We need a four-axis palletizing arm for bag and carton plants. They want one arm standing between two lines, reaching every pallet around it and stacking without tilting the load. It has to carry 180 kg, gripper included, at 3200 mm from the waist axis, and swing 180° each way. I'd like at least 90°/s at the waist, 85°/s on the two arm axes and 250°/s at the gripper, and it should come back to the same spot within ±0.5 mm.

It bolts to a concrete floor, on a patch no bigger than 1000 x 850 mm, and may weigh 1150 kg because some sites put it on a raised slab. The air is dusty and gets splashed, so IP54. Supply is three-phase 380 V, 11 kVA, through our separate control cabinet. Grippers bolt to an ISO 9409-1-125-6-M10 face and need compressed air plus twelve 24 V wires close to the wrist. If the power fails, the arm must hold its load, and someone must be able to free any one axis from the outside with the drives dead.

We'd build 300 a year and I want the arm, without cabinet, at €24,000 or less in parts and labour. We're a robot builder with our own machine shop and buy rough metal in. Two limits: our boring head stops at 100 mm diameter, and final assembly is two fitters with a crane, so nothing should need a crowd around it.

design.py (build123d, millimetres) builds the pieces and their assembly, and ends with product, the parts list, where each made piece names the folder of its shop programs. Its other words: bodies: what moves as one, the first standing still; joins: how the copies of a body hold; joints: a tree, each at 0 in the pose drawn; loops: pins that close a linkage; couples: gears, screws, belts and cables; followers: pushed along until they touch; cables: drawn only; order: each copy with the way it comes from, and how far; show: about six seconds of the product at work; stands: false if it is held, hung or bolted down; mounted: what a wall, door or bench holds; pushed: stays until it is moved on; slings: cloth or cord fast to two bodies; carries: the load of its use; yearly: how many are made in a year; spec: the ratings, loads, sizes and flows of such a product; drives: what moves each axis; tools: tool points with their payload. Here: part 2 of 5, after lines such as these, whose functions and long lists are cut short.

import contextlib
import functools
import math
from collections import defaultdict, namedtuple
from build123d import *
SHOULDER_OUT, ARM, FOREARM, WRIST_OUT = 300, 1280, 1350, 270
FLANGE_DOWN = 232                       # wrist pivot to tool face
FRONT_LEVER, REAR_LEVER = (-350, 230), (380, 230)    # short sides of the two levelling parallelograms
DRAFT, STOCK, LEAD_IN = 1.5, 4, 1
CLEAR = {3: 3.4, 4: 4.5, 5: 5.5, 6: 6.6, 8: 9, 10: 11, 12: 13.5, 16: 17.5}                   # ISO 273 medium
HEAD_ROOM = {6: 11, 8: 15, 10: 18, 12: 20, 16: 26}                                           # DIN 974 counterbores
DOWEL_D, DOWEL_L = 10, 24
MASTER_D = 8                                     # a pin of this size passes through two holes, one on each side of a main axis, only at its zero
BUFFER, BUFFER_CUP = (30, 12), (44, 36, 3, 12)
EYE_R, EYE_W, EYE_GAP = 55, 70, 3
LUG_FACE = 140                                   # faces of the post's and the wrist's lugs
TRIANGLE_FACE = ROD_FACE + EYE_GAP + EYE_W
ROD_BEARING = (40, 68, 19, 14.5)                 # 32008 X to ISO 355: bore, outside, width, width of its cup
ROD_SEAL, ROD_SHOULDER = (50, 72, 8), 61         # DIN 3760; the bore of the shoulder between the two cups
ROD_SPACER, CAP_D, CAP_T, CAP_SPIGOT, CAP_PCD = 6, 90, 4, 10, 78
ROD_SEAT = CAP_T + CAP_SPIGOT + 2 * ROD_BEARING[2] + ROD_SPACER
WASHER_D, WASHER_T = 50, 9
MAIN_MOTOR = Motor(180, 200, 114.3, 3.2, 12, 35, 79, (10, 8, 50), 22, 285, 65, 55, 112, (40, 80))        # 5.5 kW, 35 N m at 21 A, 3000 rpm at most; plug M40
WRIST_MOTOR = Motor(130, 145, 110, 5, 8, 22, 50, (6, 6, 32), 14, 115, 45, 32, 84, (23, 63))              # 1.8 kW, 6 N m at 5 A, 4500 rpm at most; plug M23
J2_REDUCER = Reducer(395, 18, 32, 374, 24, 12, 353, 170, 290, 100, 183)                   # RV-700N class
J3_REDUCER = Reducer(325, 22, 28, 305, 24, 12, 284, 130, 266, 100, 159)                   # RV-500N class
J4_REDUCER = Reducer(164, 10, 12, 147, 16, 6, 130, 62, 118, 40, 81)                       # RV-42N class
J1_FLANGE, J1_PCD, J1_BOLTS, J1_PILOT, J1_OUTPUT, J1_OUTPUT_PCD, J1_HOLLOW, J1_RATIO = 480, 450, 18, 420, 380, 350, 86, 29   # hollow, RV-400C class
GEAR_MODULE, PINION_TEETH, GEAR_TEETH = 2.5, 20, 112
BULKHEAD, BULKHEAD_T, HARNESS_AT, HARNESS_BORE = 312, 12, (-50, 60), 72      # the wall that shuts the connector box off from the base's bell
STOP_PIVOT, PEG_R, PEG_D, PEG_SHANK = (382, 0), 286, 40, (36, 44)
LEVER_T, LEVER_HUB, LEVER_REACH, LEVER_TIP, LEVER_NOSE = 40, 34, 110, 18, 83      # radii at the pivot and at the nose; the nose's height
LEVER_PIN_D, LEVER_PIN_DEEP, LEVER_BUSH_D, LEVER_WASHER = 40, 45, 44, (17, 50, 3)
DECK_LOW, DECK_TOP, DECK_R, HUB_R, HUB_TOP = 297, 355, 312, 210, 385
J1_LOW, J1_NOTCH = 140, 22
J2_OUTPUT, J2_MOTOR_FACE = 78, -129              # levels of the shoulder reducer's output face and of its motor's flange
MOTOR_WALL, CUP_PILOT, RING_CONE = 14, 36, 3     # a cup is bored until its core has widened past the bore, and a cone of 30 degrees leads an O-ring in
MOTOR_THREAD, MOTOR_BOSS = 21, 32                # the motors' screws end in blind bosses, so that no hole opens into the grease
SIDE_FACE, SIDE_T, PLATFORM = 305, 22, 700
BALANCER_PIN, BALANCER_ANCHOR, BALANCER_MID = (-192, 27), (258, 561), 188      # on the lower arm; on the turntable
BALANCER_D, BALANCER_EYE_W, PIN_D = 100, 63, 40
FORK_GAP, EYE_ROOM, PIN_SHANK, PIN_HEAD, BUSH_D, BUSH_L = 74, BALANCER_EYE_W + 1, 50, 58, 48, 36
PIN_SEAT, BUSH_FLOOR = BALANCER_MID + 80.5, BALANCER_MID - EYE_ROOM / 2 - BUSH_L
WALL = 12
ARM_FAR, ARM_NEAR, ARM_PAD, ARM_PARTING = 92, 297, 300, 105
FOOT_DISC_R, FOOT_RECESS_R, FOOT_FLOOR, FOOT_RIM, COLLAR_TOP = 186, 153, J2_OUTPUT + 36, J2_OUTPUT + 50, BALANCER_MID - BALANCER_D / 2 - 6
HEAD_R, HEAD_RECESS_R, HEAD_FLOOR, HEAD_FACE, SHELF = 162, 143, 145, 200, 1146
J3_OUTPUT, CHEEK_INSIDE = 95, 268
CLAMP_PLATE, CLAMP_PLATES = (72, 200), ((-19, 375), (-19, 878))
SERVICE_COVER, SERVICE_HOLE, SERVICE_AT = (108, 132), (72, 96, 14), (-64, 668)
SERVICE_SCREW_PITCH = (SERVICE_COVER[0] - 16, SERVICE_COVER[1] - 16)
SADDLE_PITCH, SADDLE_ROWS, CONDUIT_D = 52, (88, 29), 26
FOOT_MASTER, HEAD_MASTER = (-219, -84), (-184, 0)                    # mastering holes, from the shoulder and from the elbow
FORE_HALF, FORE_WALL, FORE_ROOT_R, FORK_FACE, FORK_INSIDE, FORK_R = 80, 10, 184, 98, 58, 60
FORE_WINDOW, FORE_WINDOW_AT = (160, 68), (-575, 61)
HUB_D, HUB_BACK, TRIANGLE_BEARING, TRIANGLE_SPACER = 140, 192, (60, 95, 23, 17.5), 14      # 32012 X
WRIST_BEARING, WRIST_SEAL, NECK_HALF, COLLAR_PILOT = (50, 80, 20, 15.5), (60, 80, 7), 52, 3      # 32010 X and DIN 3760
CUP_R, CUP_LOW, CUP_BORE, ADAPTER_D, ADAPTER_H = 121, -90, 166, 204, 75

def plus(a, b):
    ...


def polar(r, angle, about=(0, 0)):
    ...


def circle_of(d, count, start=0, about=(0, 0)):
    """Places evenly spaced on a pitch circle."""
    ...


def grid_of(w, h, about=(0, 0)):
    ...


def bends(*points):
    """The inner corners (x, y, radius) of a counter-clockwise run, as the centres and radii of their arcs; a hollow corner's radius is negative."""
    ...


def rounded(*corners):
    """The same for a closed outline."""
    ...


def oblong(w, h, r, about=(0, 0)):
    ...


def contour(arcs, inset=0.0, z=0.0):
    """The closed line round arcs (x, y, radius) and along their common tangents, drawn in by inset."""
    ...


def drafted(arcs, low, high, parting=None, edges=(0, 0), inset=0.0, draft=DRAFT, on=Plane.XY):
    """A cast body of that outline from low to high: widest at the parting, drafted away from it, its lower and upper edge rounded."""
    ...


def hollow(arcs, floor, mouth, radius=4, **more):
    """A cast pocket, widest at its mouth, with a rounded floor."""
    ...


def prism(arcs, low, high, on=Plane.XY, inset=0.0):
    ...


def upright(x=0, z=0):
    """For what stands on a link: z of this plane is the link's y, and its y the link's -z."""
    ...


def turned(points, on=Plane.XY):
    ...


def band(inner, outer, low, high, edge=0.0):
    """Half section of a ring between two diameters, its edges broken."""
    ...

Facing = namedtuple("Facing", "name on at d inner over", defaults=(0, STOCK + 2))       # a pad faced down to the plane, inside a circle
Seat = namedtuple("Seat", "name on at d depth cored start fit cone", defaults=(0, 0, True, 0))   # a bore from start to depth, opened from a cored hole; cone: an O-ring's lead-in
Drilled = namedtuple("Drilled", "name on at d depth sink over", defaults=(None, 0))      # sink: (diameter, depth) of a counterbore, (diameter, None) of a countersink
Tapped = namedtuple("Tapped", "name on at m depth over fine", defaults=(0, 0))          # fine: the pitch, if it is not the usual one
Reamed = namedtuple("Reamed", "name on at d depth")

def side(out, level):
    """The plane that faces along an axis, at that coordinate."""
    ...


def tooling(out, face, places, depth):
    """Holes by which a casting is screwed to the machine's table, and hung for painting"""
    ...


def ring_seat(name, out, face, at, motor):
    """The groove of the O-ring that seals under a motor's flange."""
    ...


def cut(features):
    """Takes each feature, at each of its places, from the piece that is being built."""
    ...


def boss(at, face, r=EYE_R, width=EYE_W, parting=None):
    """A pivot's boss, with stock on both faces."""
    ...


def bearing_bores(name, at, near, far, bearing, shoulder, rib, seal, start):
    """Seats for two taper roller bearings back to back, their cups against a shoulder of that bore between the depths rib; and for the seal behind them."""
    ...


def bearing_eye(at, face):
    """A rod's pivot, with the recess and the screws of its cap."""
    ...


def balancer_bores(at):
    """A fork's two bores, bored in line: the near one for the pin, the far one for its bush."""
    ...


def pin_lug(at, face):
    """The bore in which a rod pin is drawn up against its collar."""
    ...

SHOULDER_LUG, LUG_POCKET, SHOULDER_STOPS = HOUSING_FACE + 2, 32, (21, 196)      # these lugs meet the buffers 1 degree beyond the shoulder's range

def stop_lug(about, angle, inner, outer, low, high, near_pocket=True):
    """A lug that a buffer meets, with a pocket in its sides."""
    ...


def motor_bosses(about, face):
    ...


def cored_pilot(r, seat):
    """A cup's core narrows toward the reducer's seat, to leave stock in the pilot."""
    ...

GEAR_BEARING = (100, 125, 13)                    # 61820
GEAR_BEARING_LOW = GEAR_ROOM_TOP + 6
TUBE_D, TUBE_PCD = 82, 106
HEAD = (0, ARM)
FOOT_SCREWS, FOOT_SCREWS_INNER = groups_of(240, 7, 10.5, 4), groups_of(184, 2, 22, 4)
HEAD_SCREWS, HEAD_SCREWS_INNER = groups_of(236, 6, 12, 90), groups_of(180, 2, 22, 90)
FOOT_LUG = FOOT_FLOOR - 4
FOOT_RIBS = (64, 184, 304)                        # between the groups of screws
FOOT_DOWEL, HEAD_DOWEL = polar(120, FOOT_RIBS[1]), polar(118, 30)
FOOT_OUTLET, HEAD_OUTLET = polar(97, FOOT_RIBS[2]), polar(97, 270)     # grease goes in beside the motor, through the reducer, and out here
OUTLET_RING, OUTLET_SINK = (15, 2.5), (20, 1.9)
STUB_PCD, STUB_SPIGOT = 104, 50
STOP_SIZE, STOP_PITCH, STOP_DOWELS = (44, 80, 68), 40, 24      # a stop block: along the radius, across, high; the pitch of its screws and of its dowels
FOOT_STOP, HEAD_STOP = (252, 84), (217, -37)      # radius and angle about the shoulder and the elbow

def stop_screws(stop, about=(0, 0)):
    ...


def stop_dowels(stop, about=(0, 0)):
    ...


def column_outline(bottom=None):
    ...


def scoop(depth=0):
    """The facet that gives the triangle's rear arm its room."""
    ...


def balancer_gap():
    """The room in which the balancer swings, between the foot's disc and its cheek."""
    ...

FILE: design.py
def foot_collar():
    """The disc's rim rises toward the column and blends into its rear wall. Gussets, clear of the balancer's sweep, carry the rear and the front wall into it"""
    rim = drafted([(0, 0, FOOT_DISC_R - 0.5)] + bends((186, 60), (112, 180, 250), (55, 300, 400), (55, 420, 10), (20, 420, 10), (20, 196, 10), (-150, 196, 10), (-190, 60)), ARM_FAR + 1, 240, ARM_PARTING)
    ramp = prism(rounded((90, -200, 2), (FOOT_RIM - 6, -200, 2), (FOOT_RIM - 6, -70, 2), (COLLAR_TOP, 100, 100), (COLLAR_TOP, 440, 2), (90, 440, 2)), -300, 300, Plane.ZY)
    sweep = prism(rounded((120, 100, 2), (COLLAR_TOP - 2, 100, 2), (COLLAR_TOP + 1, 172, 62), (250, 184, 2), (250, 440, 2), (120, 440, 2)), -140, 0, Plane.ZY)
    blend = prism(rounded((-10, -122, 2), (-10, -230, 2), (48, -230, 2), (60, -COLLAR_TOP - 1, 45), (136, 3 - COLLAR_TOP, 2), (136, -122, 2)), 90, 450, upright())
    front = prism(rounded((100, -92, 2), (109, -92, 2), (124, -46, 56), (170, -34, 2), (170, 4, 2), (100, 4, 2)), -24, 0, Plane((-259, 0, 0), (0, 0, 1), (-1, -0.22, 0)))
    return [rim & (ramp + (sweep & blend)), front]


def arm_rooms():
    """The core inside the column, and its prints."""
    outline = bends((58, 200), (58, 790, 900), (45, SHELF - 14, 26), (-178, SHELF - 14, 26), (-199, 560, 3000), (-219, 190, 26), (58, 190, 26), (58, 790))
    room = drafted(outline, ARM_FAR + WALL, ARM_NEAR - WALL, ARM_PARTING, (5, 7), WALL) - scoop(WALL)
    prints = [drafted(oblong(*SERVICE_HOLE, SERVICE_AT), ARM_NEAR - 30, ARM_NEAR + 45, draft=1),
              *[drafted(oblong(80, 120, 39, (-70, y)), ARM_FAR - 40, ARM_FAR + 20, ARM_PARTING) for y in (400, 930)],
              prism(oblong(78, 44, 14, (-110, -240)), SHELF - 40, SHELF + 1, upright())]
    return room + prints - drafted(oblong(STOP_SIZE[1] - 4, STOP_SIZE[0], 6, polar(*FOOT_STOP)), ARM_FAR + 4, ARM_FAR + 40)


def foot_port():
    return prism(oblong(34, 62, 16), -20, 30, Plane((-246, 72, 152), (0, 0, 1), (-0.87, 0.5, 0)))


@functools.cache
def arm_outside():
    with BuildPart() as arm:
        add(drafted(column_outline(), ARM_FAR, ARM_NEAR, ARM_PARTING, (10, 24)) - scoop())
        add([drafted(oblong(*size, 6, at), ARM_NEAR - 5, ARM_PAD) for size, at in ((SERVICE_COVER, SERVICE_AT), *((CLAMP_PLATE, p) for p in CLAMP_PLATES))])
        add(drafted([(*BALANCER_PIN, 51)], ARM_NEAR - 5, ARM_PAD + STOCK))
        add(balancer_gap(), mode=Mode.SUBTRACT)
        # the foot's disc, its front lug and the balancer's bosses
        add(drafted([(0, 0, FOOT_DISC_R)], J2_OUTPUT + 5, FOOT_RIM, ARM_PARTING, (5, 5)))
        add(drafted([(0, 0, J2_REDUCER.output / 2 + 2)], J2_OUTPUT - STOCK, J2_OUTPUT + 10, ARM_PARTING))
        add(drafted(rounded((-266, 20, 20), (-240, -104, 30), (-120, -138, 10), (-120, 60, 10)), SHOULDER_LUG + 10, FOOT_LUG, ARM_PARTING, (4, 3)))
        add(foot_collar())
        add(hollow([(0, 0, FOOT_RECESS_R + 4)], FOOT_FLOOR, BALANCER_MID, 10), mode=Mode.SUBTRACT)
        add([drafted(rounded((*polar(40, a - 10), 4), (*polar(FOOT_RECESS_R + 8, a - 2.5), 4), (*polar(FOOT_RECESS_R + 8, a + 2.5), 4), (*polar(40, a + 10), 4)), FOOT_FLOOR - 2, FOOT_RIM - 4) for a in FOOT_RIBS])
        add(drafted(rounded(*[(*polar(r, FOOT_RIBS[0] + a), 6) for r, a in ((40, -30), (FOOT_DISC_R - 12, -20), (FOOT_DISC_R - 12, 20), (40, 30))]), FOOT_FLOOR - 2, COLLAR_TOP - 1, edges=(0, 3)))      # a broad rib under the column's rear wall
        add([drafted([(*at, r)], FOOT_FLOOR - 2, FOOT_RIM - 2, edges=(0, 4)) for at, r in (((0, 0), 62), (FOOT_OUTLET, 14))])
        add([drafted([(*BALANCER_PIN, 42)], FOOT_LUG - 4, BALANCER_MID - FORK_GAP / 2), drafted([(*BALANCER_PIN, 42)], BALANCER_MID + FORK_GAP / 2, CHEEK_INSIDE + 5, ARM_NEAR)])
        window = rounded((-172, 96, 8), (-126, 66, 50), (-114, 2, 12), (2, 66, 170), (24, 176, 12), (-104, 172, 140))
        add(hollow(window, CHEEK_INSIDE - 2, ARM_NEAR + 1, 0), mode=Mode.SUBTRACT)
        # the head, with its stop lug and its calibration lug
        head = [(*HEAD, HEAD_R)] + bends((-165, 1280), (-172, 1040, 14), (-20, 930, 14), (40, 930, 14), (62, 1005, 120), (166, 1165, 60), (164, 1280))
        add(drafted(head, J3_OUTPUT + 4, HEAD_FACE, ARM_PARTING, (4, 8)))
        add(drafted([(*HEAD, J3_REDUCER.output / 2 + 2)], J3_OUTPUT - STOCK, J3_OUTPUT + 9, ARM_PARTING))
        add(drafted(rounded((147, 1262, 8), (112, 1130, 8), (152, 1074, 14), (246, 1184, 10)), ARM_FAR - STOCK, 135, ARM_PARTING, (0, 5)))
        add(drafted(oblong(70, 78, 22, plus(HEAD_MASTER, (18, ARM))), J3_OUTPUT + 5, 118, ARM_PARTING, (0, 3)))
        add(hollow([(*HEAD, HEAD_RECESS_R)], HEAD_FLOOR - 2, HEAD_FACE + 1, 8) + drafted([(*HEAD, HEAD_RECESS_R + 3)], HEAD_FACE, ARM_NEAR + 1, ARM_NEAR + 1), mode=Mode.SUBTRACT)
        add(drafted([(*HEAD, 69)], HEAD_FLOOR - 4, HEAD_FLOOR + STOCK))
        add(drafted(oblong(STOP_SIZE[1] + 4, STOP_SIZE[0] + 8, 6, polar(*FOOT_STOP)), ARM_FAR - 2 - STOCK, ARM_FAR + 10, ARM_PARTING))
    return arm.part


@functools.cache
def arm_casting():
    with BuildPart() as arm:
        add(arm_outside())
        add([arm_rooms(), foot_port()], mode=Mode.SUBTRACT)
    return arm.part


FOOT_CLAMP, HEAD_CLAMP = 22, 34                   # metal under the heads of the reducers' screws
CLAMP_HOLES = [(way * SADDLE_PITCH / 2, y) for y in (*SADDLE_ROWS, -SADDLE_ROWS[0]) for way in (-1, 1)]
PLATE_SCREWS = [plus(at, (x, way * y)) for at, way in zip(CLAMP_PLATES, (-1, 1)) for x, y in CLAMP_HOLES]
UNDER_PLATES = [plus(at, (6, y)) for at in CLAMP_PLATES for y in (-60, 0, 60)]
ARM_TOOLING = [tooling("+Z", 118, [FOOT_MASTER, plus(HEAD, HEAD_MASTER)], 58), tooling("+Z", ARM_PAD, UNDER_PLATES, WALL + 6), tooling("-Z", ARM_FAR, UNDER_PLATES, WALL + 3)]
ARM_CUTS = [
    Facing("shoulder reducer face", side("-Z", J2_OUTPUT), [(0, 0)], J2_REDUCER.output + 10),
    Seat("shoulder reducer pilot", side("-Z", J2_OUTPUT), [(0, 0)], J2_REDUCER.spigot, 9),
    Facing("elbow reducer face", side("-Z", J3_OUTPUT), [HEAD], J3_REDUCER.output + 10),
    Seat("elbow reducer pilot", side("-Z", J3_OUTPUT), [HEAD], J3_REDUCER.spigot, 9),
    Facing("shoulder stop seat", side("-Z", ARM_FAR - 2), [polar(*FOOT_STOP)], 104),
    Facing("elbow stop seat", side("-Z", ARM_FAR - 2), [polar(*HEAD_STOP, HEAD)], 104),
    Tapped("stop screws", side("-Z", ARM_FAR - 2), stop_screws(FOOT_STOP) + stop_screws(HEAD_STOP, HEAD), 16, 26),
    Reamed("stop dowels", side("-Z", ARM_FAR - 2), stop_dowels(FOOT_STOP) + stop_dowels(HEAD_STOP, HEAD), DOWEL_D, 14),
    *[f for face, front, dowel_at, outlet in ((J2_OUTPUT, FOOT_RIM - 2, FOOT_DOWEL, FOOT_OUTLET), (J3_OUTPUT, HEAD_FLOOR - 2, plus(HEAD, HEAD_DOWEL), plus(HEAD, HEAD_OUTLET))) for f in (
        Reamed("reducer dowels", side("-Z", face), [dowel_at], DOWEL_D, 14),
        Drilled("grease ways", side("-Z", face), [outlet], 6, front - face - 10, OUTLET_SINK),
        Tapped("grease outlets", side("+Z", front), [outlet], 10, 12, fine=1))],
    Reamed("mastering holes", side("+Z", 114), [FOOT_MASTER], MASTER_D, 42),
    Reamed("mastering holes", side("+Z", 118), [plus(HEAD, HEAD_MASTER)], MASTER_D, 20),
    Tapped("lifting thread", side("+Y", ARM + HEAD_R - 1), [(0, 122)], 12, 20, 1),
    Drilled("foot screws", side("+Z", FOOT_FLOOR), FOOT_SCREWS, CLEAR[12], FOOT_FLOOR - J2_OUTPUT + 6, (HEAD_ROOM[12], FOOT_FLOOR - J2_OUTPUT - FOOT_CLAMP), 1),
    Drilled("inner foot screws", side("+Z", FOOT_FLOOR), FOOT_SCREWS_INNER, CLEAR[16], FOOT_FLOOR - J2_OUTPUT + 6, (HEAD_ROOM[16], FOOT_FLOOR - J2_OUTPUT - FOOT_CLAMP), 1),
    Drilled("head screws", side("+Z", HEAD_FLOOR), [plus(HEAD, p) for p in HEAD_SCREWS], CLEAR[12], HEAD_FLOOR - J3_OUTPUT + 6, (HEAD_ROOM[12], HEAD_FLOOR - J3_OUTPUT - HEAD_CLAMP)),
    Drilled("inner head screws", side("+Z", HEAD_FLOOR), [plus(HEAD, p) for p in HEAD_SCREWS_INNER], CLEAR[16], HEAD_FLOOR - J3_OUTPUT + 6, (HEAD_ROOM[16], HEAD_FLOOR - J3_OUTPUT - HEAD_CLAMP)),
    Facing("triangle shaft face", side("+Z", HEAD_FLOOR), [HEAD], 144),
    Seat("triangle shaft pilot", side("+Z", HEAD_FLOOR), [HEAD], STUB_SPIGOT, 9),
    Tapped("triangle shaft screws", side("+Z", HEAD_FLOOR), circle_of(STUB_PCD, 8, 22.5, HEAD), 10, 20),
    Facing("gate", side("+Z", ARM_PAD + STOCK), [BALANCER_PIN], 56, over=6),
    Facing("balancer boss", side("+Z", ARM_PAD), [BALANCER_PIN], 108),
    Seat("cap recess", side("+Z", ARM_PAD), [BALANCER_PIN], CAP_D + 0.5, CAP_T, fit=False),
    Seat("cap pilot", side("+Z", ARM_PAD), [BALANCER_PIN], ROD_BEARING[1], CAP_T + CAP_SPIGOT + 0.5, start=CAP_T),
    Seat("balancer pin recess", side("+Z", ARM_PAD), [BALANCER_PIN], PIN_HEAD + 0.5, ARM_PAD - PIN_SEAT, start=CAP_T + CAP_SPIGOT + 0.5, fit=False),
    *balancer_bores(BALANCER_PIN),
    Tapped("cap screws", side("+Z", ARM_PAD - CAP_T), circle_of(CAP_PCD, 4, 45, BALANCER_PIN), 4, 10),
    Tapped("clamp plate screws", side("+Z", ARM_PAD), PLATE_SCREWS, 6, 17),
    Tapped("service cover screws", side("+Z", ARM_PAD), grid_of(*SERVICE_SCREW_PITCH, SERVICE_AT), 5, 17),
    *ARM_TOOLING]


def make_lower_arm():
    with BuildPart() as arm:
        add(arm_casting())
        cut(ARM_CUTS)
    return arm.part


# ================================================================ forearm
TIP = (-FOREARM, 0)
J3_SEAT = J3_OUTPUT - J3_REDUCER.back - J3_REDUCER.thick
J3_MOTOR_FACE, ELBOW_WALL = -FORE_HALF - 4, 20
ELBOW_DRUM_R, J3_CUP_R = J3_REDUCER.pilot / 2 + 15, J3_REDUCER.pilot / 2 + 0.5
BELLY, GUSSET = (-400, -61), [(-252, -86), (-128, -222)]
FOREARM_STOPS, ELBOW_LUG = (79, -105), 62         # the lugs that meet the buffers just beyond the elbow's range
INLET, INLET_D, FITTING_PITCH = (-235, 70), 50, 70      # the conduit's fitting, on the far side, over a hole that passes the motors' plugs
SUPPLY_AT, SUPPLY_PLATE = (-1040, 42), (124, 70)  # the gripper's air and signals leave on the far side
FOREARM_LIFT = [(-990, 117), (-170, 182)]         # lifting threads
OUTLET = Plane((-FOREARM + 96, 66, 0), (0, 0, 1), (*polar(1, 165), 0))      # the gland of the wrist motor's leads
GLAND_THREAD, GLAND_WAY = (40, 1.5), 38           # either plug passes beside the other's lead


def forearm_outline():
    return ([(0, 0, FORE_ROOT_R)] + bends((0, FORE_ROOT_R), (-660, 178, 6500), (-FOREARM - 10, 56)) + [(*TIP, 55), (-960, -1823, -1800), (-900, -3323, -3300)]
            + bends(BELLY, (*GUSSET[0], 40), (*GUSSET[1], 30), (-20, -184)))


def snout():
    return turned([(0, -75), (GLAND_WAY / 2 + 11, -75), (GLAND_WAY / 2 + 8, 0), (0, 0)], OUTLET)


def gusset_slope(depth=0):
    """The far half of the gusset under the forearm's root slopes away."""
    a, b = (Vector(*p) for p in GUSSET)
    on = Plane(a, (b - a).cross(Vector(0, 0, 1)), a - b)
    wedge = prism(rounded((-32, -100, 1), (60, -100, 1), (60, 20, 1), (7, 20, 1)), -240, 60, on.shift_origin(a - on.x_dir * depth))
    return wedge & hollow(rounded((-400, -300, 20), (-60, -300, 20), (-60, -118, 20), (*BELLY, 20)), 10, -110, 0, inset=-depth)


def fork_gap():
    """The core between the fork's ears and through their bores."""
    gap = drafted(rounded((-1440, -90, 10), (-1286, -90, 10), (-1272, -16, 20), (-1196, 104, 10), (-1440, 104, 10)), -FORE_HALF + WALL, FORE_HALF - WALL, 0, (4, 4))
    ears = [drafted([(*TIP, 50)], FORK_INSIDE, 80, 80), drafted([(*TIP, 50)], -80, -FORK_INSIDE, -80)]
    return gap - ears - snout() + drafted([(*TIP, 36)], -FORK_FACE - 35, FORK_FACE + 35, 0, draft=1)


def forearm_window():
    """The core's two prints, which blend the window's edges."""
    outline = oblong(*FORE_WINDOW, FORE_WINDOW[1] / 2 - 1, FORE_WINDOW_AT)
    with BuildPart() as core:
        add(drafted(outline, -FORE_HALF, FORE_HALF, 0, inset=-2))
        add([drafted(outline, *sorted((way * FORE_HALF, way * (FORE_HALF + 45))), 0, inset=-9) for way in (1, -1)])
        for rims in (core.edges().filter_by_position(Axis.Z, z - 0.1, z + 0.1) for z in (-FORE_HALF, FORE_HALF)):
            fillet(min(Wire.combine(rims), key=lambda rim: rim.length).edges(), 6)
    return core.part


def forearm_rooms():
    """Cores: the beam's inside with its window prints; the elbow reducer's cup."""
    root = turned([(0, -100), (ELBOW_DRUM_R - 1, -100), (ELBOW_DRUM_R - 1, -5), (FORE_ROOT_R - 6, 16), (FORE_ROOT_R - 6, 100), (0, 100)])
    tip = prism(rounded((-1450, -100, 5), (-1272, -100, 5), (-1257, -19, 20), (-1176, 108, 5), (-1450, 108, 5)), -100, 100)
    room = drafted(forearm_outline(), FORE_WALL - FORE_HALF, FORE_HALF - FORE_WALL, 0, (6, 6), FORE_WALL) - gusset_slope(FORE_WALL) - root - tip - Solid.make_box(400, 500, 300, Plane((-75, -250, -150)))
    windows = [forearm_window(),
               drafted(rounded((-228, -92, 6), (-146, -182, 6), (-168, -106, 12)), 30, FORE_HALF + 30, 0, draft=1),
               drafted(oblong(90, 44, 21, SUPPLY_AT), -FORE_HALF - 40, -40, 0)]
    room -= [turned([(0, y - 31), (12, y - 31), (18, y - 6), (0, y - 6)], upright(x)) for x, y in FOREARM_LIFT]
    cup = turned([(0, J3_MOTOR_FACE - 45), (51, J3_MOTOR_FACE - 45), (53, J3_MOTOR_FACE + ELBOW_WALL), (128, J3_MOTOR_FACE + ELBOW_WALL), (J3_CUP_R, J3_MOTOR_FACE + 36), *cored_pilot(J3_REDUCER, J3_SEAT), (161, J3_SEAT + STOCK),
                  (162, FORE_HALF + 5), (159, FORE_HALF + 45), (0, FORE_HALF + 45)])
    return room + windows, cup - motor_bosses((0, 0), J3_MOTOR_FACE)


@functools.cache
def forearm_outside():
    with BuildPart() as arm:
        add(drafted(forearm_outline(), -FORE_HALF, FORE_HALF, 0, (14, 14)) - gusset_slope())
        add(hollow(oblong(300, 500, 20, (100, 0)), -8, -FORE_HALF - 1, 8), mode=Mode.SUBTRACT)
        add(drafted([(0, 0, ELBOW_DRUM_R)], -FORE_HALF + 1, -2, 0, (12, 0)))
        add(drafted([(0, 0, 111)], J3_MOTOR_FACE - STOCK, -60, 0))
        add([stop_lug((0, 0), angle, FORE_ROOT_R, 240, -8, ELBOW_LUG) for angle in FOREARM_STOPS])
        add([drafted([(*TIP, FORK_R + 1)], *sorted((way * (FORE_HALF - WALL - 3), way * (FORK_FACE + STOCK))), 0) for way in (1, -1)])
        add(drafted(oblong(40, 44, 6, plus(TIP, (64, 4))), FORE_HALF - 6, FORK_FACE - 6, edges=(0, 2)))
        add(snout())
        add(drafted([(*INLET, FITTING_PITCH / 2 + 10)], J3_MOTOR_FACE - STOCK, 2 - FORE_HALF, 0))
    return arm.part


@functools.cache
def forearm_casting():
    with BuildPart() as arm:
        add(forearm_outside())
        add([*forearm_rooms(), fork_gap()], mode=Mode.SUBTRACT)
    return arm.part


WRIST_COVER_PCD, WRIST_COVER_SPIGOT = 102, 12
FOREARM_TOOLING = [tooling("+Z", FORK_FACE - 6, [plus(TIP, (71, 4))], 28), tooling("+Z", ELBOW_LUG - LUG_POCKET, [polar(212, a) for a in (76, 82)], 40), tooling("-Z", -FORE_HALF, [plus(TIP, (71, 4))], 16)]
J3_PORTS, FOREARM_GATE = circle_of(242, 2, 90), (-186, 0)
SUPPLY_SCREWS = grid_of(SUPPLY_PLATE[0] - 16, SUPPLY_PLATE[1] - 16)
FOREARM_CUTS = [
    Seat("elbow reducer face", side("+Z", FORE_HALF), [(0, 0)], J3_REDUCER.flange + 5, FORE_HALF - J3_SEAT, J3_REDUCER.pilot - 2 * STOCK, fit=False),
    Seat("elbow reducer pilot", side("+Z", J3_SEAT), [(0, 0)], J3_REDUCER.pilot, CUP_PILOT, J3_REDUCER.pilot - 2 * STOCK, cone=RING_CONE),
    Tapped("elbow reducer screws", side("+Z", J3_SEAT), circle_of(J3_REDUCER.pcd, J3_REDUCER.count, 7.5), J3_REDUCER.bolt, 22),
    Facing("elbow motor face", side("-Z", J3_MOTOR_FACE), [(0, 0)], 226, 96),
    Seat("elbow motor pilot", side("-Z", J3_MOTOR_FACE), [(0, 0)], MAIN_MOTOR.pilot, ELBOW_WALL + 1, 102),
    ring_seat("elbow motor O-ring", "-Z", J3_MOTOR_FACE, (0, 0), MAIN_MOTOR),
    Tapped("elbow motor screws", side("-Z", J3_MOTOR_FACE), circle_of(MAIN_MOTOR.pcd, 4, 45), MAIN_MOTOR.bolt, MOTOR_THREAD),
    Tapped("elbow grease ports", side("-Z", 1 - FORE_HALF), J3_PORTS, 10, 20, fine=1),
    Facing("gate", side("+Z", FORE_HALF), [FOREARM_GATE], 39, over=24),
    Reamed("mastering hole", side("+Z", FORE_HALF), [HEAD_MASTER], MASTER_D, FORE_WALL + 4),
    *[Tapped("lifting threads", side("+Y", y), [(x, 0)], 12, 20, 3) for x, y in FOREARM_LIFT],
    Tapped("supply plate screws", side("-Z", -FORE_HALF), [plus(SUPPLY_AT, p) for p in SUPPLY_SCREWS], 5, FORE_WALL + 6),
    *[f for out, way in (("+Z", 1), ("-Z", -1)) for f in (
        Facing("fork face", side(out, way * FORK_FACE), [TIP], 2 * FORK_R + 8),
        Seat("wrist bearing seat", side(out, way * FORK_FACE), [TIP], WRIST_BEARING[1], FORK_FACE - FORK_INSIDE + 1, 68),
        Tapped("cover screws", side(out, way * FORK_FACE), circle_of(WRIST_COVER_PCD, 4, 45, TIP), 6, 13))],
    Facing("conduit fitting seat", side("-Z", J3_MOTOR_FACE), [INLET], FITTING_PITCH + 26),
    Seat("conduit inlet", side("-Z", J3_MOTOR_FACE), [INLET], INLET_D, FORE_WALL + 6, fit=False),
    Tapped("conduit fitting screws", side("-Z", J3_MOTOR_FACE), circle_of(FITTING_PITCH, 2, 0, INLET), 5, 8),
    Tapped("gland thread", OUTLET, [None], GLAND_THREAD[0], 14, fine=GLAND_THREAD[1]),
    Drilled("cable way", OUTLET, [None], GLAND_WAY, 84),
    *FOREARM_TOOLING]


def make_forearm():
    with BuildPart() as arm:
        add(forearm_casting())
        cut(FOREARM_CUTS)
    return arm.part


# ================================================================ elbow triangle
TRIANGLE_WEB, HUB_COVER_PCD, HUB_COVER_SPIGOT = 240, 118, 18
BRACKET_SCREWS = [(-280, 246), (-248, 228)]


@functools.cache
def triangle_casting():
    back, face = TRIANGLE_FACE - EYE_W + 3, TRIANGLE_FACE - 3
    outline = [(0, 0, 32)] + bends((20, -22), (170, 98, 450), (390, 194)) + [(*REAR_LEVER, EYE_R - 4), (8, 834, -648), (*FRONT_LEVER, EYE_R - 4)]
    with BuildPart() as triangle:
        add(drafted(outline, back, face, TRIANGLE_WEB, (3, 3)))
        add([hollow(outline, TRIANGLE_WEB + WALL / 2, face + 1, inset=WALL), hollow(outline, TRIANGLE_WEB - WALL / 2, back - 1, inset=WALL)], mode=Mode.SUBTRACT)
        add(drafted(oblong(12, 150, 5, (-8, 106)), back + 2, face - 2, TRIANGLE_WEB))
        for at, angle in ((FRONT_LEVER, -25), (REAR_LEVER, -155)):      # a rib across each arm ends the pockets before the eye
            add(drafted(oblong(50, 150, 5, (EYE_R - 14, 0)), back + 0.5, face - 0.5, TRIANGLE_WEB, (2, 2), on=Plane(at, polar(1, angle), (0, 0, 1))) & prism(outline, back, face, inset=WALL / 2))
        add(drafted(oblong(32, 70, 15, (105, 156)), TRIANGLE_WEB, face - 16, edges=(0, 3)))
        add(drafted([(*plus(BRACKET_SCREWS[0], (-16, 7)), 13), (*BRACKET_SCREWS[1], 13)], TRIANGLE_WEB - 8, TRIANGLE_FACE + STOCK - 0.5, TRIANGLE_WEB))
        add([boss(at, TRIANGLE_FACE, parting=TRIANGLE_WEB) for at in (FRONT_LEVER, REAR_LEVER)])
        add(boss((0, 0), TRIANGLE_FACE, HUB_D / 2 + 1, TRIANGLE_FACE - HUB_BACK, TRIANGLE_WEB))
    return triangle.part


TRIANGLE_SEAT = HUB_COVER_SPIGOT + 2 * TRIANGLE_BEARING[2] + TRIANGLE_SPACER
TRIANGLE_SEAL, HUB_SHOULDER = (70, 100, 10), 86   # DIN 3760
HUB_RIB = HUB_COVER_SPIGOT + TRIANGLE_BEARING[2]
TRIANGLE_TOOLING = tooling("+Z", TRIANGLE_FACE - 19, [(105, 138), (296, 200), (-268, 184), (-70, 70)], 42)
TRIANGLE_CUTS = bearing_eye([FRONT_LEVER, REAR_LEVER], TRIANGLE_FACE) + [
    Facing("hub face", side("+Z", TRIANGLE_FACE), [(0, 0)], HUB_D + 8),
    Facing("hub back", side("-Z", HUB_BACK), [(0, 0)], HUB_D + 8),
    *bearing_bores("hub", [(0, 0)], side("+Z", TRIANGLE_FACE), side("-Z", HUB_BACK), TRIANGLE_BEARING, HUB_SHOULDER, (HUB_RIB, HUB_RIB + TRIANGLE_SPACER), TRIANGLE_SEAL, 0),
    Tapped("hub cover screws", side("+Z", TRIANGLE_FACE), circle_of(HUB_COVER_PCD, 6), 6, 13),
    Facing("bracket pad", side("+Z", TRIANGLE_FACE), [tuple((a + b) / 2 for a, b in zip(*BRACKET_SCREWS))], 104),
    Tapped("bracket screws", side("+Z", TRIANGLE_FACE), BRACKET_SCREWS, 8, 16),
    TRIANGLE_TOOLING]


def make_triangle():
    with BuildPart() as triangle:
        add(triangle_casting())
        cut(TRIANGLE_CUTS)
    return triangle.part


# ================================================================ wrist housing
CUP = (-WRIST_OUT, 0)
ADAPTER_PCD, HORN_FROM, HORN_H, HORN_LEAN = 184, 10, 290, (-60, -24)


def wrist_plan(lean=0.0):
    """Seen from above: the cup, drawn in to the neck that lies in the forearm's fork; lean is the share by which it has moved toward the upper rod's lug."""
    return [(*plus(CUP, (lean * HORN_LEAN[0], lean * HORN_LEAN[1])), CUP_R), (-44, -262, -212), (45, -28, 21), (45, 28, 21), (-44, 262, -212)]


def wrist_well():
    """The core: the motor's well, open above and toward the far side."""
    well = prism(wrist_plan(), CUP_LOW + 24, 330, upright(), 15) - prism([(0, 0, 50)], -150, 150) - Solid.make_box(200, 500, 300, Plane((-30, -100, -150))) - wrist_floor()
    far = drafted(rounded((-440, -24, 10), (-325, 72, 70), (-190, 2, 120), (-48, 58, 10), (-48, 330, 10), (-440, 330, 10)), -150, 30, 0)
    behind_lug = prism(rounded((-20, 66, 2), (22, 66, 30), (LUG_FACE - EYE_W - STOCK + 1, 108, 30), (LUG_FACE - EYE_W - STOCK + 1, 330, 2), (-20, 330, 2)), 300, 440, Plane.ZY)
    return well + far + behind_lug + turned([(0, CUP_LOW - 40), (CUP_BORE / 2 - STOCK, CUP_LOW - 40), (CUP_BORE / 2 - STOCK, 0), (0, 0)], upright(*CUP))


def wrist_floor():
    return prism(rounded((-190, -76, 4), (-190, -140, 4), (20, -140, 4), (20, -22, 4)), -150, 150)


@functools.cache
def wrist_outside():
    profile = [(0, 0, 49)] + bends((-20, 48), (-158, 76, 170), (-310, 243)) + [(*FRONT_LEVER, 36)] + bends((-384, 215), (-360, 135, 110), (-398, -4, 40), (-397, CUP_LOW + 2, 10), (-160, CUP_LOW + 2, 150), (10, -48))
    with BuildPart() as wrist:
        add(prism(wrist_plan(), -120, HORN_FROM, upright()))
        add(Solid.make_loft([contour(wrist_plan((k / 3) ** 2), z=HORN_FROM + HORN_H * k / 3) for k in range(4)]).moved(upright().location))
        add(drafted(profile, -150, 150, 0, draft=1), mode=Mode.INTERSECT)
        add(turned([(0, CUP_LOW - STOCK), (ADAPTER_D / 2 + 2, CUP_LOW - STOCK), (ADAPTER_D / 2 + 6, CUP_LOW + 6), (0, CUP_LOW + 6)], upright(*CUP)))
        add(drafted([(0, 0, 44)], -NECK_HALF - STOCK, NECK_HALF + STOCK, 0))
    return wrist.part


def wrist_window():
    return drafted(rounded((-246, 0, 8), (-80, 0, 5), (-246, 88, 8)), 0, 150, 0, inset=-3)


def wrist_panel():
    """The sunk double arrow that takes the flange's direction sign."""
    arrow = rounded((-248, -45, 2), (-228, -66, 2), (-102, -66, 2), (-80, -45, 2), (-102, -24, 2), (-228, -24, 2))
    return drafted(arrow, 30, 130, 130, inset=-1) - prism(wrist_plan(), -120, 0, upright(), 3.5)


@functools.cache
def wrist_casting():
    with BuildPart() as wrist:
        add(wrist_outside())
        add(wrist_well(), mode=Mode.SUBTRACT)
        add(boss(FRONT_LEVER, LUG_FACE, parting=0))
        add([wrist_window(), wrist_panel()], mode=Mode.SUBTRACT)
    return wrist.part


WRIST_TOOLING_Z = [tooling("+Z", 128, [(-300, 140)], 45), *[tooling(out, way * 122, [(-310, -42), (-215, -42), (-130, -32)], 76) for out, way in (("+Z", 1), ("-Z", -1))]]
WRIST_TOOLING_Y = tooling("+Y", -30, [(-160, 42), (-160, -42), (-125, 22), (-125, -22), (-80, 0)], 62)

WRIST_CUTS = pin_lug([FRONT_LEVER], LUG_FACE) + [
    Facing("neck face", side("+Z", NECK_HALF), [(0, 0)], 94),
    Facing("neck back", side("-Z", -NECK_HALF), [(0, 0)], 94),
    *[Seat("collar pilot", side(out, way * NECK_HALF), [(0, 0)], WRIST_SEAL[0] + 0.2, COLLAR_PILOT, fit=False) for out, way in (("+Z", 1), ("-Z", -1))],
    Seat("shaft bore", side("+Z", NECK_HALF), [(0, 0)], WRIST_BEARING[0], 2 * NECK_HALF - 2, start=COLLAR_PILOT),
    Facing("adapter face", side("-Y", CUP_LOW), [CUP], ADAPTER_D + 14, CUP_BORE - 20),
    Seat("adapter pilot", side("-Y", CUP_LOW), [CUP], CUP_BORE, 26, CUP_BORE - 2 * STOCK),
    Tapped("adapter screws", side("-Y", CUP_LOW), circle_of(ADAPTER_PCD, 8, 22.5, CUP), 8, 27),
    *WRIST_TOOLING_Z, WRIST_TOOLING_Y]


def make_wrist_housing():
    with BuildPart() as wrist:
        add(wrist_casting())
        cut(WRIST_CUTS)
    return wrist.part


# ================================================================ turned pieces: each is a half section (radius, z), then its holes
# What a pilot or a sliding pin is under its bore of H7; and under the two wide milled bores, in base and wrist housing, that line up no gear.
# The seats that centre a main reducer on its motor or gear are ground with that one's seat in one holding, since no boring head reaches their size
SLIP, WIDE_SLIP = 0.04, 0.2
ROD_PIN_SEAT, ROD_PIN_COLLAR = 2 * ROD_BEARING[2] + ROD_SPACER - 0.5, EYE_GAP + EYE_W - ROD_SEAT
ROD_PIN_SHANK, SEAL_CONE = EYE_W - WASHER_T - 0.5, 4


def shaft(*steps, edge=0.5):
    """Half section of a solid piece from (diameter, from, to) steps, with a chamfer at each end; a cone has a second diameter after them."""
    points = list(dict.fromkeys(p for d, a, b, *far in steps for p in ((d / 2, a), ((far or [d])[0] / 2, b))))
    (r0, z0), (r1, z1) = points[0], points[-1]
    return [(0, z0), (r0 - edge, z0), (r0, z0 + edge), *points[1:-1], (r1, z1 - edge), (r1 - edge, z1), (0, z1)]


def relieved(d, shoulder, end):
    """The steps of a ground seat, with a relief groove at its shoulder."""
    edge = shoulder + math.copysign(2, end - shoulder)
    return sorted([(d - 0.8, *sorted((shoulder, edge))), (d, *sorted((edge, end)))], key=lambda step: step[1])


def seal_land(d, start, end):
    """The steps of a collar on which a seal's lip runs, with the cone of 25 degrees that leads the lip on (DIN 3760)."""
    return [(d, start, end - SEAL_CONE), (d, end - SEAL_CONE, end, d - 3.8)]


def bored(outside, *steps, edge=0.5):
    """The same with a bore of (diameter, from, to) steps right through, chamfered at both mouths."""
    points = [p for d, a, b in steps for p in ((d / 2, a), (d / 2, b))]
    (r0, z0), (r1, z1) = points[0], points[-1]
    return outside[1:-1] + [(r1 + edge, z1), (r1, z1 - edge), *points[-2:0:-1], (r0, z0 + edge), (r0 + edge, z0)]


def cupped(outside, d, depth):
    """The same with a recess in its lower end."""
    z = outside[0][1]
    return [(0, z + depth), (d / 2, z + depth), (d / 2, z), *outside[1:]]


def lathe_piece(half_section, features=()):
    with BuildPart() as piece:
        with BuildSketch(Plane.XZ):
            Polygon(*half_section, align=None)
        revolve(axis=Axis.Z)
        if features:
            cut(features)
    return piece.part


def countersunk(name, face, places, m, through):
    return Drilled(name, side("+Z", face), places, CLEAR[m], through + 1, (round(2.24 * m, 2), None))


def counterbored(name, on, places, m, through, sunk):
    return Drilled(name, on, places, CLEAR[m], through + 1, (HEAD_ROOM[m], sunk))


ORIGIN = [(0, 0)]
ROD_PIN = shaft(*relieved(ROD_BEARING[0] - SLIP, 0, -ROD_PIN_SHANK), *seal_land(ROD_SEAL[0], 0, ROD_PIN_COLLAR), *relieved(ROD_BEARING[0], ROD_PIN_COLLAR, ROD_PIN_COLLAR + ROD_PIN_SEAT), edge=1)
ROD_PIN_CUTS = [Tapped("bearing end", side("+Z", ROD_PIN[-1][1]), ORIGIN, 12, 25), Tapped("lug end", side("-Z", -ROD_PIN_SHANK), ORIGIN, 12, 25)]
SUNK_HEAD = 26.9                                  # ISO 10642 M12
END_WASHER = shaft((WASHER_D, -WASHER_T, 0))[1:-1] + [(SUNK_HEAD / 2, 0), (CLEAR[12] / 2, (CLEAR[12] - SUNK_HEAD) / 2), (CLEAR[12] / 2, -WASHER_T)]
# Inner spacers and wrist collars are ground to length for the bearings at hand, to 0.03 of preload; they are drawn at their nominal length
ROD_INNER_SPACER = band(ROD_BEARING[0] + 0.2, 46, 0, ROD_SPACER, 0.3)
CAP = cupped(shaft((ROD_BEARING[1] - 0.1, -CAP_T - CAP_SPIGOT, -CAP_T), (CAP_D, -CAP_T, 0)), 60, CAP_SPIGOT)
CAP_CUTS = [countersunk("screws", 0, circle_of(CAP_PCD, 4, 45), 4, CAP_T), Tapped("grease plug", side("+Z", 0), ORIGIN, 5, CAP_T + 2)]
PRESS, FRONT_PIN_HEAD, REAR_PIN_HEAD = 0.04, ARM_PAD - CAP_T - 0.5 - PIN_SEAT, SIDE_FACE - 3.5 - PIN_SEAT
PIN_SHOULDER, PIN_END = BALANCER_MID + EYE_ROOM / 2 - PIN_SEAT, BUSH_FLOOR + 2.5 - PIN_SEAT
BALANCER_BUSH = bored(shaft((BUSH_D + PRESS, 0, BUSH_L)), (PIN_D, 0, BUSH_L))


def balancer_pin(head):
    """Half section and holes, z = 0 under the head. Only the shank is tight, so that 50 kN on the thread draw it; grease goes through that thread to the eye's bush."""
    eye, top = BALANCER_MID + 15 - PIN_SEAT, side("+Z", head)
    return (shaft(*relieved(PIN_D - SLIP, PIN_SHOULDER, PIN_END), *relieved(PIN_SHANK + PRESS, 0, PIN_SHOULDER), (PIN_HEAD, 0, head), edge=1),
            [Tapped("thread", top, ORIGIN, 10, 18, fine=1), Drilled("grease way", top, ORIGIN, 8.5, head - eye + 3), Drilled("grease holes", side("+X", PIN_D / 2), [(0, eye)], 4, PIN_D + 1)])


STUB_FLANGE, STUB_COLLAR = 22, TRIANGLE_FACE - TRIANGLE_SEAT - HEAD_FLOOR
STUB_SEAT, STUB_END = STUB_COLLAR + 2 * TRIANGLE_BEARING[2] + TRIANGLE_SPACER, TRIANGLE_FACE - 3 - HEAD_FLOOR
TRIANGLE_SHAFT = shaft((STUB_SPIGOT - SLIP, -8, 0), (132, 0, STUB_FLANGE), (TRIANGLE_SEAL[0] - 0.8, STUB_FLANGE, STUB_FLANGE + 2), *seal_land(TRIANGLE_SEAL[0], STUB_FLANGE + 2, STUB_COLLAR),
                       *relieved(TRIANGLE_BEARING[0], STUB_COLLAR, STUB_SEAT - 3), (TRIANGLE_BEARING[0] - 3, STUB_SEAT - 3, STUB_SEAT + 1), (TRIANGLE_BEARING[0], STUB_SEAT + 1, STUB_END), edge=1)      # thread M60 x 2 for locknut KM12
TRIANGLE_SHAFT_CUTS = [counterbored("flange screws", side("+Z", STUB_FLANGE), circle_of(STUB_PCD, 8, 22.5), 10, STUB_FLANGE, 11)]
HUB_INNER_SPACER = band(TRIANGLE_BEARING[0] + 0.2, 68, 0, TRIANGLE_SPACER, 0.3)
COVER_T = 8
HUB_COVER = cupped(shaft((TRIANGLE_BEARING[1] - 0.1, -HUB_COVER_SPIGOT, 0), (HUB_D, 0, COVER_T), edge=1), 85, HUB_COVER_SPIGOT)
HUB_COVER_CUTS = [countersunk("screws", COVER_T, circle_of(HUB_COVER_PCD, 6), 6, COVER_T), Tapped("grease plug", side("+Z", COVER_T), [(0, 31)], 10, COVER_T + 2, fine=1)]

WRIST_SEAT = FORK_FACE - WRIST_COVER_SPIGOT
CENTRE_HOLE = [(0, 4 - FORK_FACE), (2.3, -FORK_FACE)]
WRIST_SHAFT = CENTRE_HOLE + shaft((WRIST_BEARING[0], -FORK_FACE, -WRIST_SEAT - 0.5), (WRIST_BEARING[0] - 2.5, -WRIST_SEAT - 0.5, -WRIST_SEAT + 3), *relieved(WRIST_BEARING[0] - 0.02, WRIST_SEAT, 3 - WRIST_SEAT),
                    (60, WRIST_SEAT, FORK_FACE - 2), edge=1)[1:]      # thread M50 x 1.5 for locknut KM10
SHAFT_KEY, SHAFT_SOCKET = 17.1, 14                # a hexagon socket for a key of 17 holds the shaft while the locknut is turned; its pilot hole leaves room for the chips
WRIST_SHAFT_CUTS = [Drilled("socket's pilot hole", side("+Z", FORK_FACE - 2), ORIGIN, 17.5, SHAFT_SOCKET + 6, (19.8, None))]
COLLAR_L = WRIST_SEAT - WRIST_BEARING[2] - NECK_HALF + COLLAR_PILOT
WRIST_COLLAR = bored(shaft((WRIST_SEAL[0], 0, COLLAR_L - 2), (WRIST_SEAL[0], COLLAR_L - 2, COLLAR_L, WRIST_SEAL[0] - 1.4)), (WRIST_BEARING[0] + 0.1, 0, COLLAR_L))
WRIST_COVER = cupped(shaft((WRIST_BEARING[1] - 0.1, -WRIST_COVER_SPIGOT, 0), (2 * FORK_R, 0, COVER_T), edge=1), 73, WRIST_COVER_SPIGOT + 2)
WRIST_COVER_CUTS = [countersunk("screws", COVER_T, circle_of(WRIST_COVER_PCD, 4, 45), 6, COVER_T)]

# The waist's cable tube and stop
TUBE_L = HUB_TOP + 10 - J1_LOW
TUBE_GROOVES = (20, HUB_TOP - 10 - J1_LOW)        # an O-ring in the reducer and one in the turntable keep the grease in
CABLE_TUBE = bored(shaft((124, -6, 0), (TUBE_D - 0.1, 0, TUBE_GROOVES[0]), *[step for z, end in zip(TUBE_GROOVES, (TUBE_GROOVES[1], TUBE_L)) for step in ((TUBE_D - 4.6, z, z + 4), (TUBE_D - 0.1, z + 4, end))], edge=1),
                   (HARNESS_BORE, -6, TUBE_L), edge=1.5)
CABLE_TUBE_CUTS = [Drilled("flange screws", side("-Z", -6), circle_of(TUBE_PCD, 4, 45), CLEAR[6], 7)]
# Peg and pin are solid, and pressed into deep blind bores
PEG_L, LEVER_PLAY, VENT_D = 44, 0.5, 6
STOP_PEG = shaft((PEG_D, -PEG_L, 0), *relieved(PEG_SHANK[0] + PRESS, 0, PEG_SHANK[1] - 1), edge=1)
STOP_PEG_CUTS = [Tapped("thread", side("-Z", -PEG_L), ORIGIN, 12, 18), Drilled("vent", side("+Z", PEG_SHANK[1] - 1), ORIGIN, VENT_D, PEG_L + PEG_SHANK[1] - 20)]
LEVER_PIN_STEPS = (LEVER_PIN_D + PRESS, -LEVER_PIN_DEEP, -1), (LEVER_PIN_D - SLIP, -1, LEVER_T + LEVER_PLAY)
LEVER_PIN = shaft(*LEVER_PIN_STEPS, edge=1)
LEVER_PIN_CUTS = [Tapped("thread", side("+Z", LEVER_T + LEVER_PLAY), ORIGIN, 16, 21), Drilled("vent", side("-Z", -LEVER_PIN_DEEP), ORIGIN, VENT_D, LEVER_PIN_DEEP + LEVER_T - 24)]
CUP_SECTION = bored(shaft((BUFFER_CUP[0], 0, BUFFER_CUP[3])), (CLEAR[8], 0, BUFFER_CUP[2]), (BUFFER_CUP[1], BUFFER_CUP[2], BUFFER_CUP[3]))
STANDOFF_L = 34
PLATE_SPACER = band(CLEAR[6], 12, 0, STANDOFF_L, 0.3)

# The wrist's drive, drawn upright
ADAPTER_SPIGOT, J4_BODY = 8, J4_REDUCER.length - J4_REDUCER.back - J4_REDUCER.thick
ADAPTER_SEAM, MARK_R, MARK_PITCH, MARK_PIN = 17 - ADAPTER_H, 95, 16, (5, 40)      # the flange's mastering pin: its size, and how far it lies under the adapter
WRIST_ADAPTER = bored(shaft((ADAPTER_D, -ADAPTER_H, ADAPTER_SEAM), (ADAPTER_D - 2, ADAPTER_SEAM, ADAPTER_SEAM + 2), (ADAPTER_D, ADAPTER_SEAM + 2, 0), (CUP_BORE - WIDE_SLIP, 0, ADAPTER_SPIGOT), edge=1),
                      (J4_REDUCER.pilot, -ADAPTER_H, J4_BODY + 2 - ADAPTER_H), (96, J4_BODY + 2 - ADAPTER_H, 0), (WRIST_MOTOR.pilot, 0, ADAPTER_SPIGOT), edge=1)
ADAPTER_PORT_Z = -22
WRIST_ADAPTER_CUTS = [counterbored("housing screws", side("-Z", -ADAPTER_H), circle_of(ADAPTER_PCD, 8, 22.5), 8, ADAPTER_H, 35),
                      Tapped("reducer screws", side("-Z", -ADAPTER_H), circle_of(J4_REDUCER.pcd, J4_REDUCER.count, 11.25), J4_REDUCER.bolt, 15),
                      Tapped("zero mark screws", side("-Z", -ADAPTER_H), circle_of(MARK_PITCH, 2, 90, (-MARK_R, 0)), 5, 12),
                      ring_seat("motor O-ring", "+Z", ADAPTER_SPIGOT, (0, 0), WRIST_MOTOR),
                      Tapped("motor screws", side("+Z", ADAPTER_SPIGOT), circle_of(WRIST_MOTOR.pcd, 4, 45), WRIST_MOTOR.bolt, 19),
                      tooling("+Z", ADAPTER_SPIGOT, circle_of(WRIST_MOTOR.pcd, 4, 45), ADAPTER_SPIGOT + ADAPTER_H + 1)]
# Grease goes in here, and leaves by the plug in the middle of the reducer's output
ADAPTER_PORT = [Tapped("grease port", side("-Y", -ADAPTER_D / 2), [(0, ADAPTER_PORT_Z)], 10, 14, fine=1), Drilled("grease way", side("-Y", -ADAPTER_D / 2), [(0, ADAPTER_PORT_Z)], 6, 56)]
J4_OUTPUT = CUP_LOW - ADAPTER_H - J4_REDUCER.back - J4_REDUCER.thick
DISC_T, DISC_D, FLANGE_D, FLANGE_BAND = 11, 162, 174, 17
FLANGE_T = FLANGE_DOWN + J4_OUTPUT - DISC_T
FLANGE_SCREWS, FLANGE_DOWEL = circle_of(100, 12, 15), [(50, 0)]      # the dowel clocks flange and disc on the reducer
OUTPUT_DISC = bored(shaft((60 - SLIP, -DISC_T - 5, -DISC_T), (DISC_D, -DISC_T, 0), edge=1), (J4_REDUCER.spigot, -DISC_T - 5, 0), edge=1)
OUTPUT_DISC_CUTS = [Drilled("screws", side("+Z", 0), FLANGE_SCREWS, CLEAR[8], DISC_T + 1), Reamed("dowel", side("+Z", 0), FLANGE_DOWEL, 6, DISC_T + 1)]
# Tool face to ISO 9409-1-125-6-M10: pilot 80 H7, six M10 and a dowel hole 10 H7 on a circle of 125
TOOL_FLANGE = bored(shaft((160, 0, 2), (160, 2, 8, FLANGE_D), (FLANGE_D, 8, FLANGE_BAND), (FLANGE_D, FLANGE_BAND, FLANGE_T - 2, DISC_D + 2), (DISC_D + 2, FLANGE_T - 2, FLANGE_T), edge=1),
                    (80, 0, 10), (60, 10, FLANGE_T), edge=1)
TOOL_FLANGE_CUTS = [counterbored("reducer screws", side("-Z", 0), FLANGE_SCREWS, 8, FLANGE_T, 20), Tapped("tool screws", side("-Z", 0), circle_of(125, 6, 30), 10, FLANGE_T + 3),
                    Reamed("tool dowel", side("-Z", 0), [(-62.5, 0)], 10, 12), Reamed("reducer dowel", side("+Z", FLANGE_T), FLANGE_DOWEL, 6, 10),
                    Reamed("mastering hole", side("-X", -DISC_D / 2 - 4), [(0, FLANGE_DOWN + CUP_LOW - ADAPTER_H - MARK_PIN[1])], MARK_PIN[0], 12)]


def make_rod_pin():
    return lathe_piece(ROD_PIN, ROD_PIN_CUTS)


def make_end_washer():
    return lathe_piece(END_WASHER)


def make_rod_inner_spacer():
    return lathe_piece(ROD_INNER_SPACER)


def make_cap():
    return lathe_piece(CAP, CAP_CUTS)


def make_front_balancer_pin():
    return lathe_piece(*balancer_pin(FRONT_PIN_HEAD))


def make_rear_balancer_pin():
    return lathe_piece(*balancer_pin(REAR_PIN_HEAD))


def make_balancer_bush():
    return lathe_piece(BALANCER_BUSH)


def make_triangle_shaft():
    return lathe_piece(TRIANGLE_SHAFT, TRIANGLE_SHAFT_CUTS)


def make_hub_inner_spacer():
    return lathe_piece(HUB_INNER_SPACER)


def make_hub_cover():
    return lathe_piece(HUB_COVER, HUB_COVER_CUTS)


def make_wrist_shaft():
    with BuildPart() as piece:
        add(lathe_piece(WRIST_SHAFT, WRIST_SHAFT_CUTS))
        with BuildSketch(Plane.XY.offset(FORK_FACE - 2)):
            RegularPolygon(SHAFT_KEY / 2, 6, major_radius=False)
        extrude(amount=-SHAFT_SOCKET, mode=Mode.SUBTRACT)
    return piece.part


def make_wrist_collar():
    return lathe_piece(WRIST_COLLAR)


def make_wrist_cover():
    return lathe_piece(WRIST_COVER, WRIST_COVER_CUTS)


def make_cable_tube():
    return lathe_piece(CABLE_TUBE, CABLE_TUBE_CUTS)


def make_stop_peg():
    return lathe_piece(STOP_PEG, STOP_PEG_CUTS)


def make_lever_pin():
    return lathe_piece(LEVER_PIN, LEVER_PIN_CUTS)


def make_buffer_cup():
    return lathe_piece(CUP_SECTION)


def make_plate_spacer():
    return lathe_piece(PLATE_SPACER)


def make_wrist_adapter():
    return lathe_piece(WRIST_ADAPTER, WRIST_ADAPTER_CUTS + ADAPTER_PORT)


def make_output_disc():
    return lathe_piece(OUTPUT_DISC, OUTPUT_DISC_CUTS)


def make_tool_flange():
    return lathe_piece(TOOL_FLANGE, TOOL_FLANGE_CUTS)


# ================================================================ gears and splined input shafts
BACKLASH = 0.12
Pinion = namedtuple("Pinion", "motor module teeth hub hub_end neck start end screw")      # lengths count from the motor's flange
WAIST_PINION = Pinion(MAIN_MOTOR, GEAR_MODULE, PINION_TEETH, 55, 83, 42, 103, 130, 10)
INPUT_SHAFT = Pinion(MAIN_MOTOR, 2, 18, 52, 84, 30, 108, 130, 10)
WRIST_INPUT_SHAFT = Pinion(WRIST_MOTOR, 1.25, 17, 36, 54, 17.5, 74, 88, 6)
HUB_START = 9


def teeth(module, count, thinned=BACKLASH, tip=1.0, root=1.25):
    """The outline of an involute wheel of 20 degrees, a tooth on +x."""
    pitch = module * count / 2
    base, inner, outer = pitch * math.cos(math.radians(20)), pitch - root * module, pitch + tip * module
    involute = lambda r: math.tan(a := math.acos(min(base / r, 1))) - a
    half = lambda r: math.degrees((math.pi * module / 2 - thinned) / (2 * pitch) + involute(pitch) - involute(r))
    start = max(base, inner)
    radii, edges = [start + (outer - start) * (k / 4) ** 1.5 for k in range(5)], []
    for k in range(count):
        at = lambda r, way, turn=0: polar(r, 360 * (k + turn) / count + way * half(r))
        edges += [Edge.make_spline([Vector(at(r, way)) for r in radii]) for way in (-1, 1)]
        edges += [Edge.make_three_point_arc(at(outer, -1), at(outer, 0), at(outer, 1)), Edge.make_three_point_arc(at(inner, 1), at(inner, 0, 0.5), at(inner, -1, 1))]
        edges += [Edge.make_line(at(inner, way), at(start, way)) for way in (-1, 1) if start > inner]
    return Face(Wire(edges))


def tooth_gaps(module, count, low, high):
    return Solid.extrude(Pos(0, 0, low) * (Face(Wire.make_circle(module * (count + 4) / 2)) - teeth(module, count)).face(), (0, 0, high - low))


def pinion_blank(p):
    return bored(shaft((p.hub, HUB_START, p.hub_end), (p.neck, p.hub_end, p.start), (p.module * (p.teeth + 2), p.start, p.end)),
                 (p.motor.shaft, HUB_START, p.motor.shaft_l), (CLEAR[p.screw], p.motor.shaft_l, p.end - p.screw - 1), (HEAD_ROOM[p.screw], p.end - p.screw - 1, p.end))


def keyway_of(motor):
    """Width, the reach from the axis (DIN 6885) and the end of a hub's keyway."""
    return motor.key[0], motor.shaft / 2 + (3.3 if motor.shaft > 30 else 2.8), HUB_START + 3 + motor.key[2] + 1


def run_out(p):
    """The cross hole into which the keyway's tool and its chip run out."""
    width, _, end = keyway_of(p.motor)
    return Drilled("keyway's run-out", side("+X", p.hub / 2), [(0, end)], width + 2, (p.hub - p.motor.shaft) / 2 + 2)


def pinion(p):
    width, reach, end = keyway_of(p.motor)
    with BuildPart() as piece:
        add(turned(pinion_blank(p)))
        add(tooth_gaps(p.module, p.teeth, p.start, p.end), mode=Mode.SUBTRACT)
        with Locations((0, 0, HUB_START)):
            Box(reach, width, end - HUB_START, align=(Align.MIN, Align.CENTER, Align.MIN), mode=Mode.SUBTRACT)
        cut([run_out(p)])
    return piece.part


def make_waist_pinion():
    return pinion(WAIST_PINION)


def make_input_shaft():
    return pinion(INPUT_SHAFT)


def make_wrist_input_shaft():
    return pinion(WRIST_INPUT_SHAFT)


GEAR_SEAT, GEAR_FACE, GEAR_PCD = DECK_LOW - 1, (5, 30), 136
GEAR_SHOULDER = GEAR_BEARING_LOW - GEAR_SEAT
CENTRE_GEAR = bored(shaft(*relieved(100 - SLIP, 0, -5), (158, 0, GEAR_FACE[0]), (GEAR_MODULE * (GEAR_TEETH + 2), *GEAR_FACE), (108, GEAR_FACE[1], GEAR_SHOULDER), *relieved(GEAR_BEARING[0], GEAR_SHOULDER, GEAR_SHOULDER + GEAR_BEARING[2]), edge=1),
                    (J1_HOLLOW, -5, GEAR_SHOULDER + GEAR_BEARING[2]))
CENTRE_GEAR_CUTS = [Drilled("screws", side("+Z", GEAR_FACE[1]), circle_of(GEAR_PCD, 8), CLEAR[8], GEAR_FACE[1] + 1)]


def make_centre_gear():
    with BuildPart() as gear:
        add(turned(CENTRE_GEAR))
        add(tooth_gaps(GEAR_MODULE, GEAR_TEETH, *GEAR_FACE), mode=Mode.SUBTRACT)
        cut(CENTRE_GEAR_CUTS)
    return gear.part


# ================================================================ milled pieces
STOP_BLOCK_CUTS = [Drilled("screws", side("-Z", 0), circle_of(STOP_PITCH, 2, 90), CLEAR[16], STOP_SIZE[2] + 1), Reamed("dowels", side("-Z", 0), circle_of(STOP_DOWELS, 2), DOWEL_D, 13)]
BUFFER_Z = STOP_SIZE[2] - BUFFER_CUP[0] / 2
STOP_BLOCK_STUDS = [Tapped("buffer stud", side(out, way * STOP_SIZE[1] / 2), [(0, BUFFER_Z)], 8, 14) for out, way in (("-Y", -1), ("+Y", 1))]


def make_stop_block():
    with BuildPart() as block:
        Box(*STOP_SIZE, align=(Align.CENTER, Align.CENTER, Align.MIN))
        cut(STOP_BLOCK_CUTS + STOP_BLOCK_STUDS)
    return block.part


LEVER_BORE = Seat("bush bore", side("+Z", LEVER_T), ORIGIN, LEVER_BUSH_D, LEVER_T + 1)


def make_stop_lever():
    """The peg passes over its body and meets the round nose."""
    with BuildPart() as lever:
        add(prism([(0, 0, LEVER_HUB), (-LEVER_REACH, 0, LEVER_TIP)], 0, LEVER_T))
        with Locations((-LEVER_REACH, 0, LEVER_T)):
            Cylinder(LEVER_TIP, LEVER_NOSE - LEVER_T, align=(Align.CENTER, Align.CENTER, Align.MIN))
        cut([LEVER_BORE])
    return lever.part


MARK_SIZE = (14, 26, 46)
ZERO_MARK_CUTS = [Drilled("screws", side("-Z", -MARK_SIZE[2]), circle_of(MARK_PITCH, 2, 90), CLEAR[5], MARK_SIZE[2] + 1),
                  Reamed("mastering hole", side("-X", -MARK_SIZE[0] / 2), [(0, -MARK_PIN[1])], MARK_PIN[0], MARK_SIZE[0] + 1)]


def make_zero_mark():
    with BuildPart() as mark:
        Box(*MARK_SIZE, align=(Align.CENTER, Align.CENTER, Align.MAX))
        cut(ZERO_MARK_CUTS)
    return mark.part


# ================================================================ sheet pieces
Blank = namedtuple("Blank", "thickness outline holes windows tapped", defaults=((), ()))     # holes: (diameter, places); tapped: (size, places)
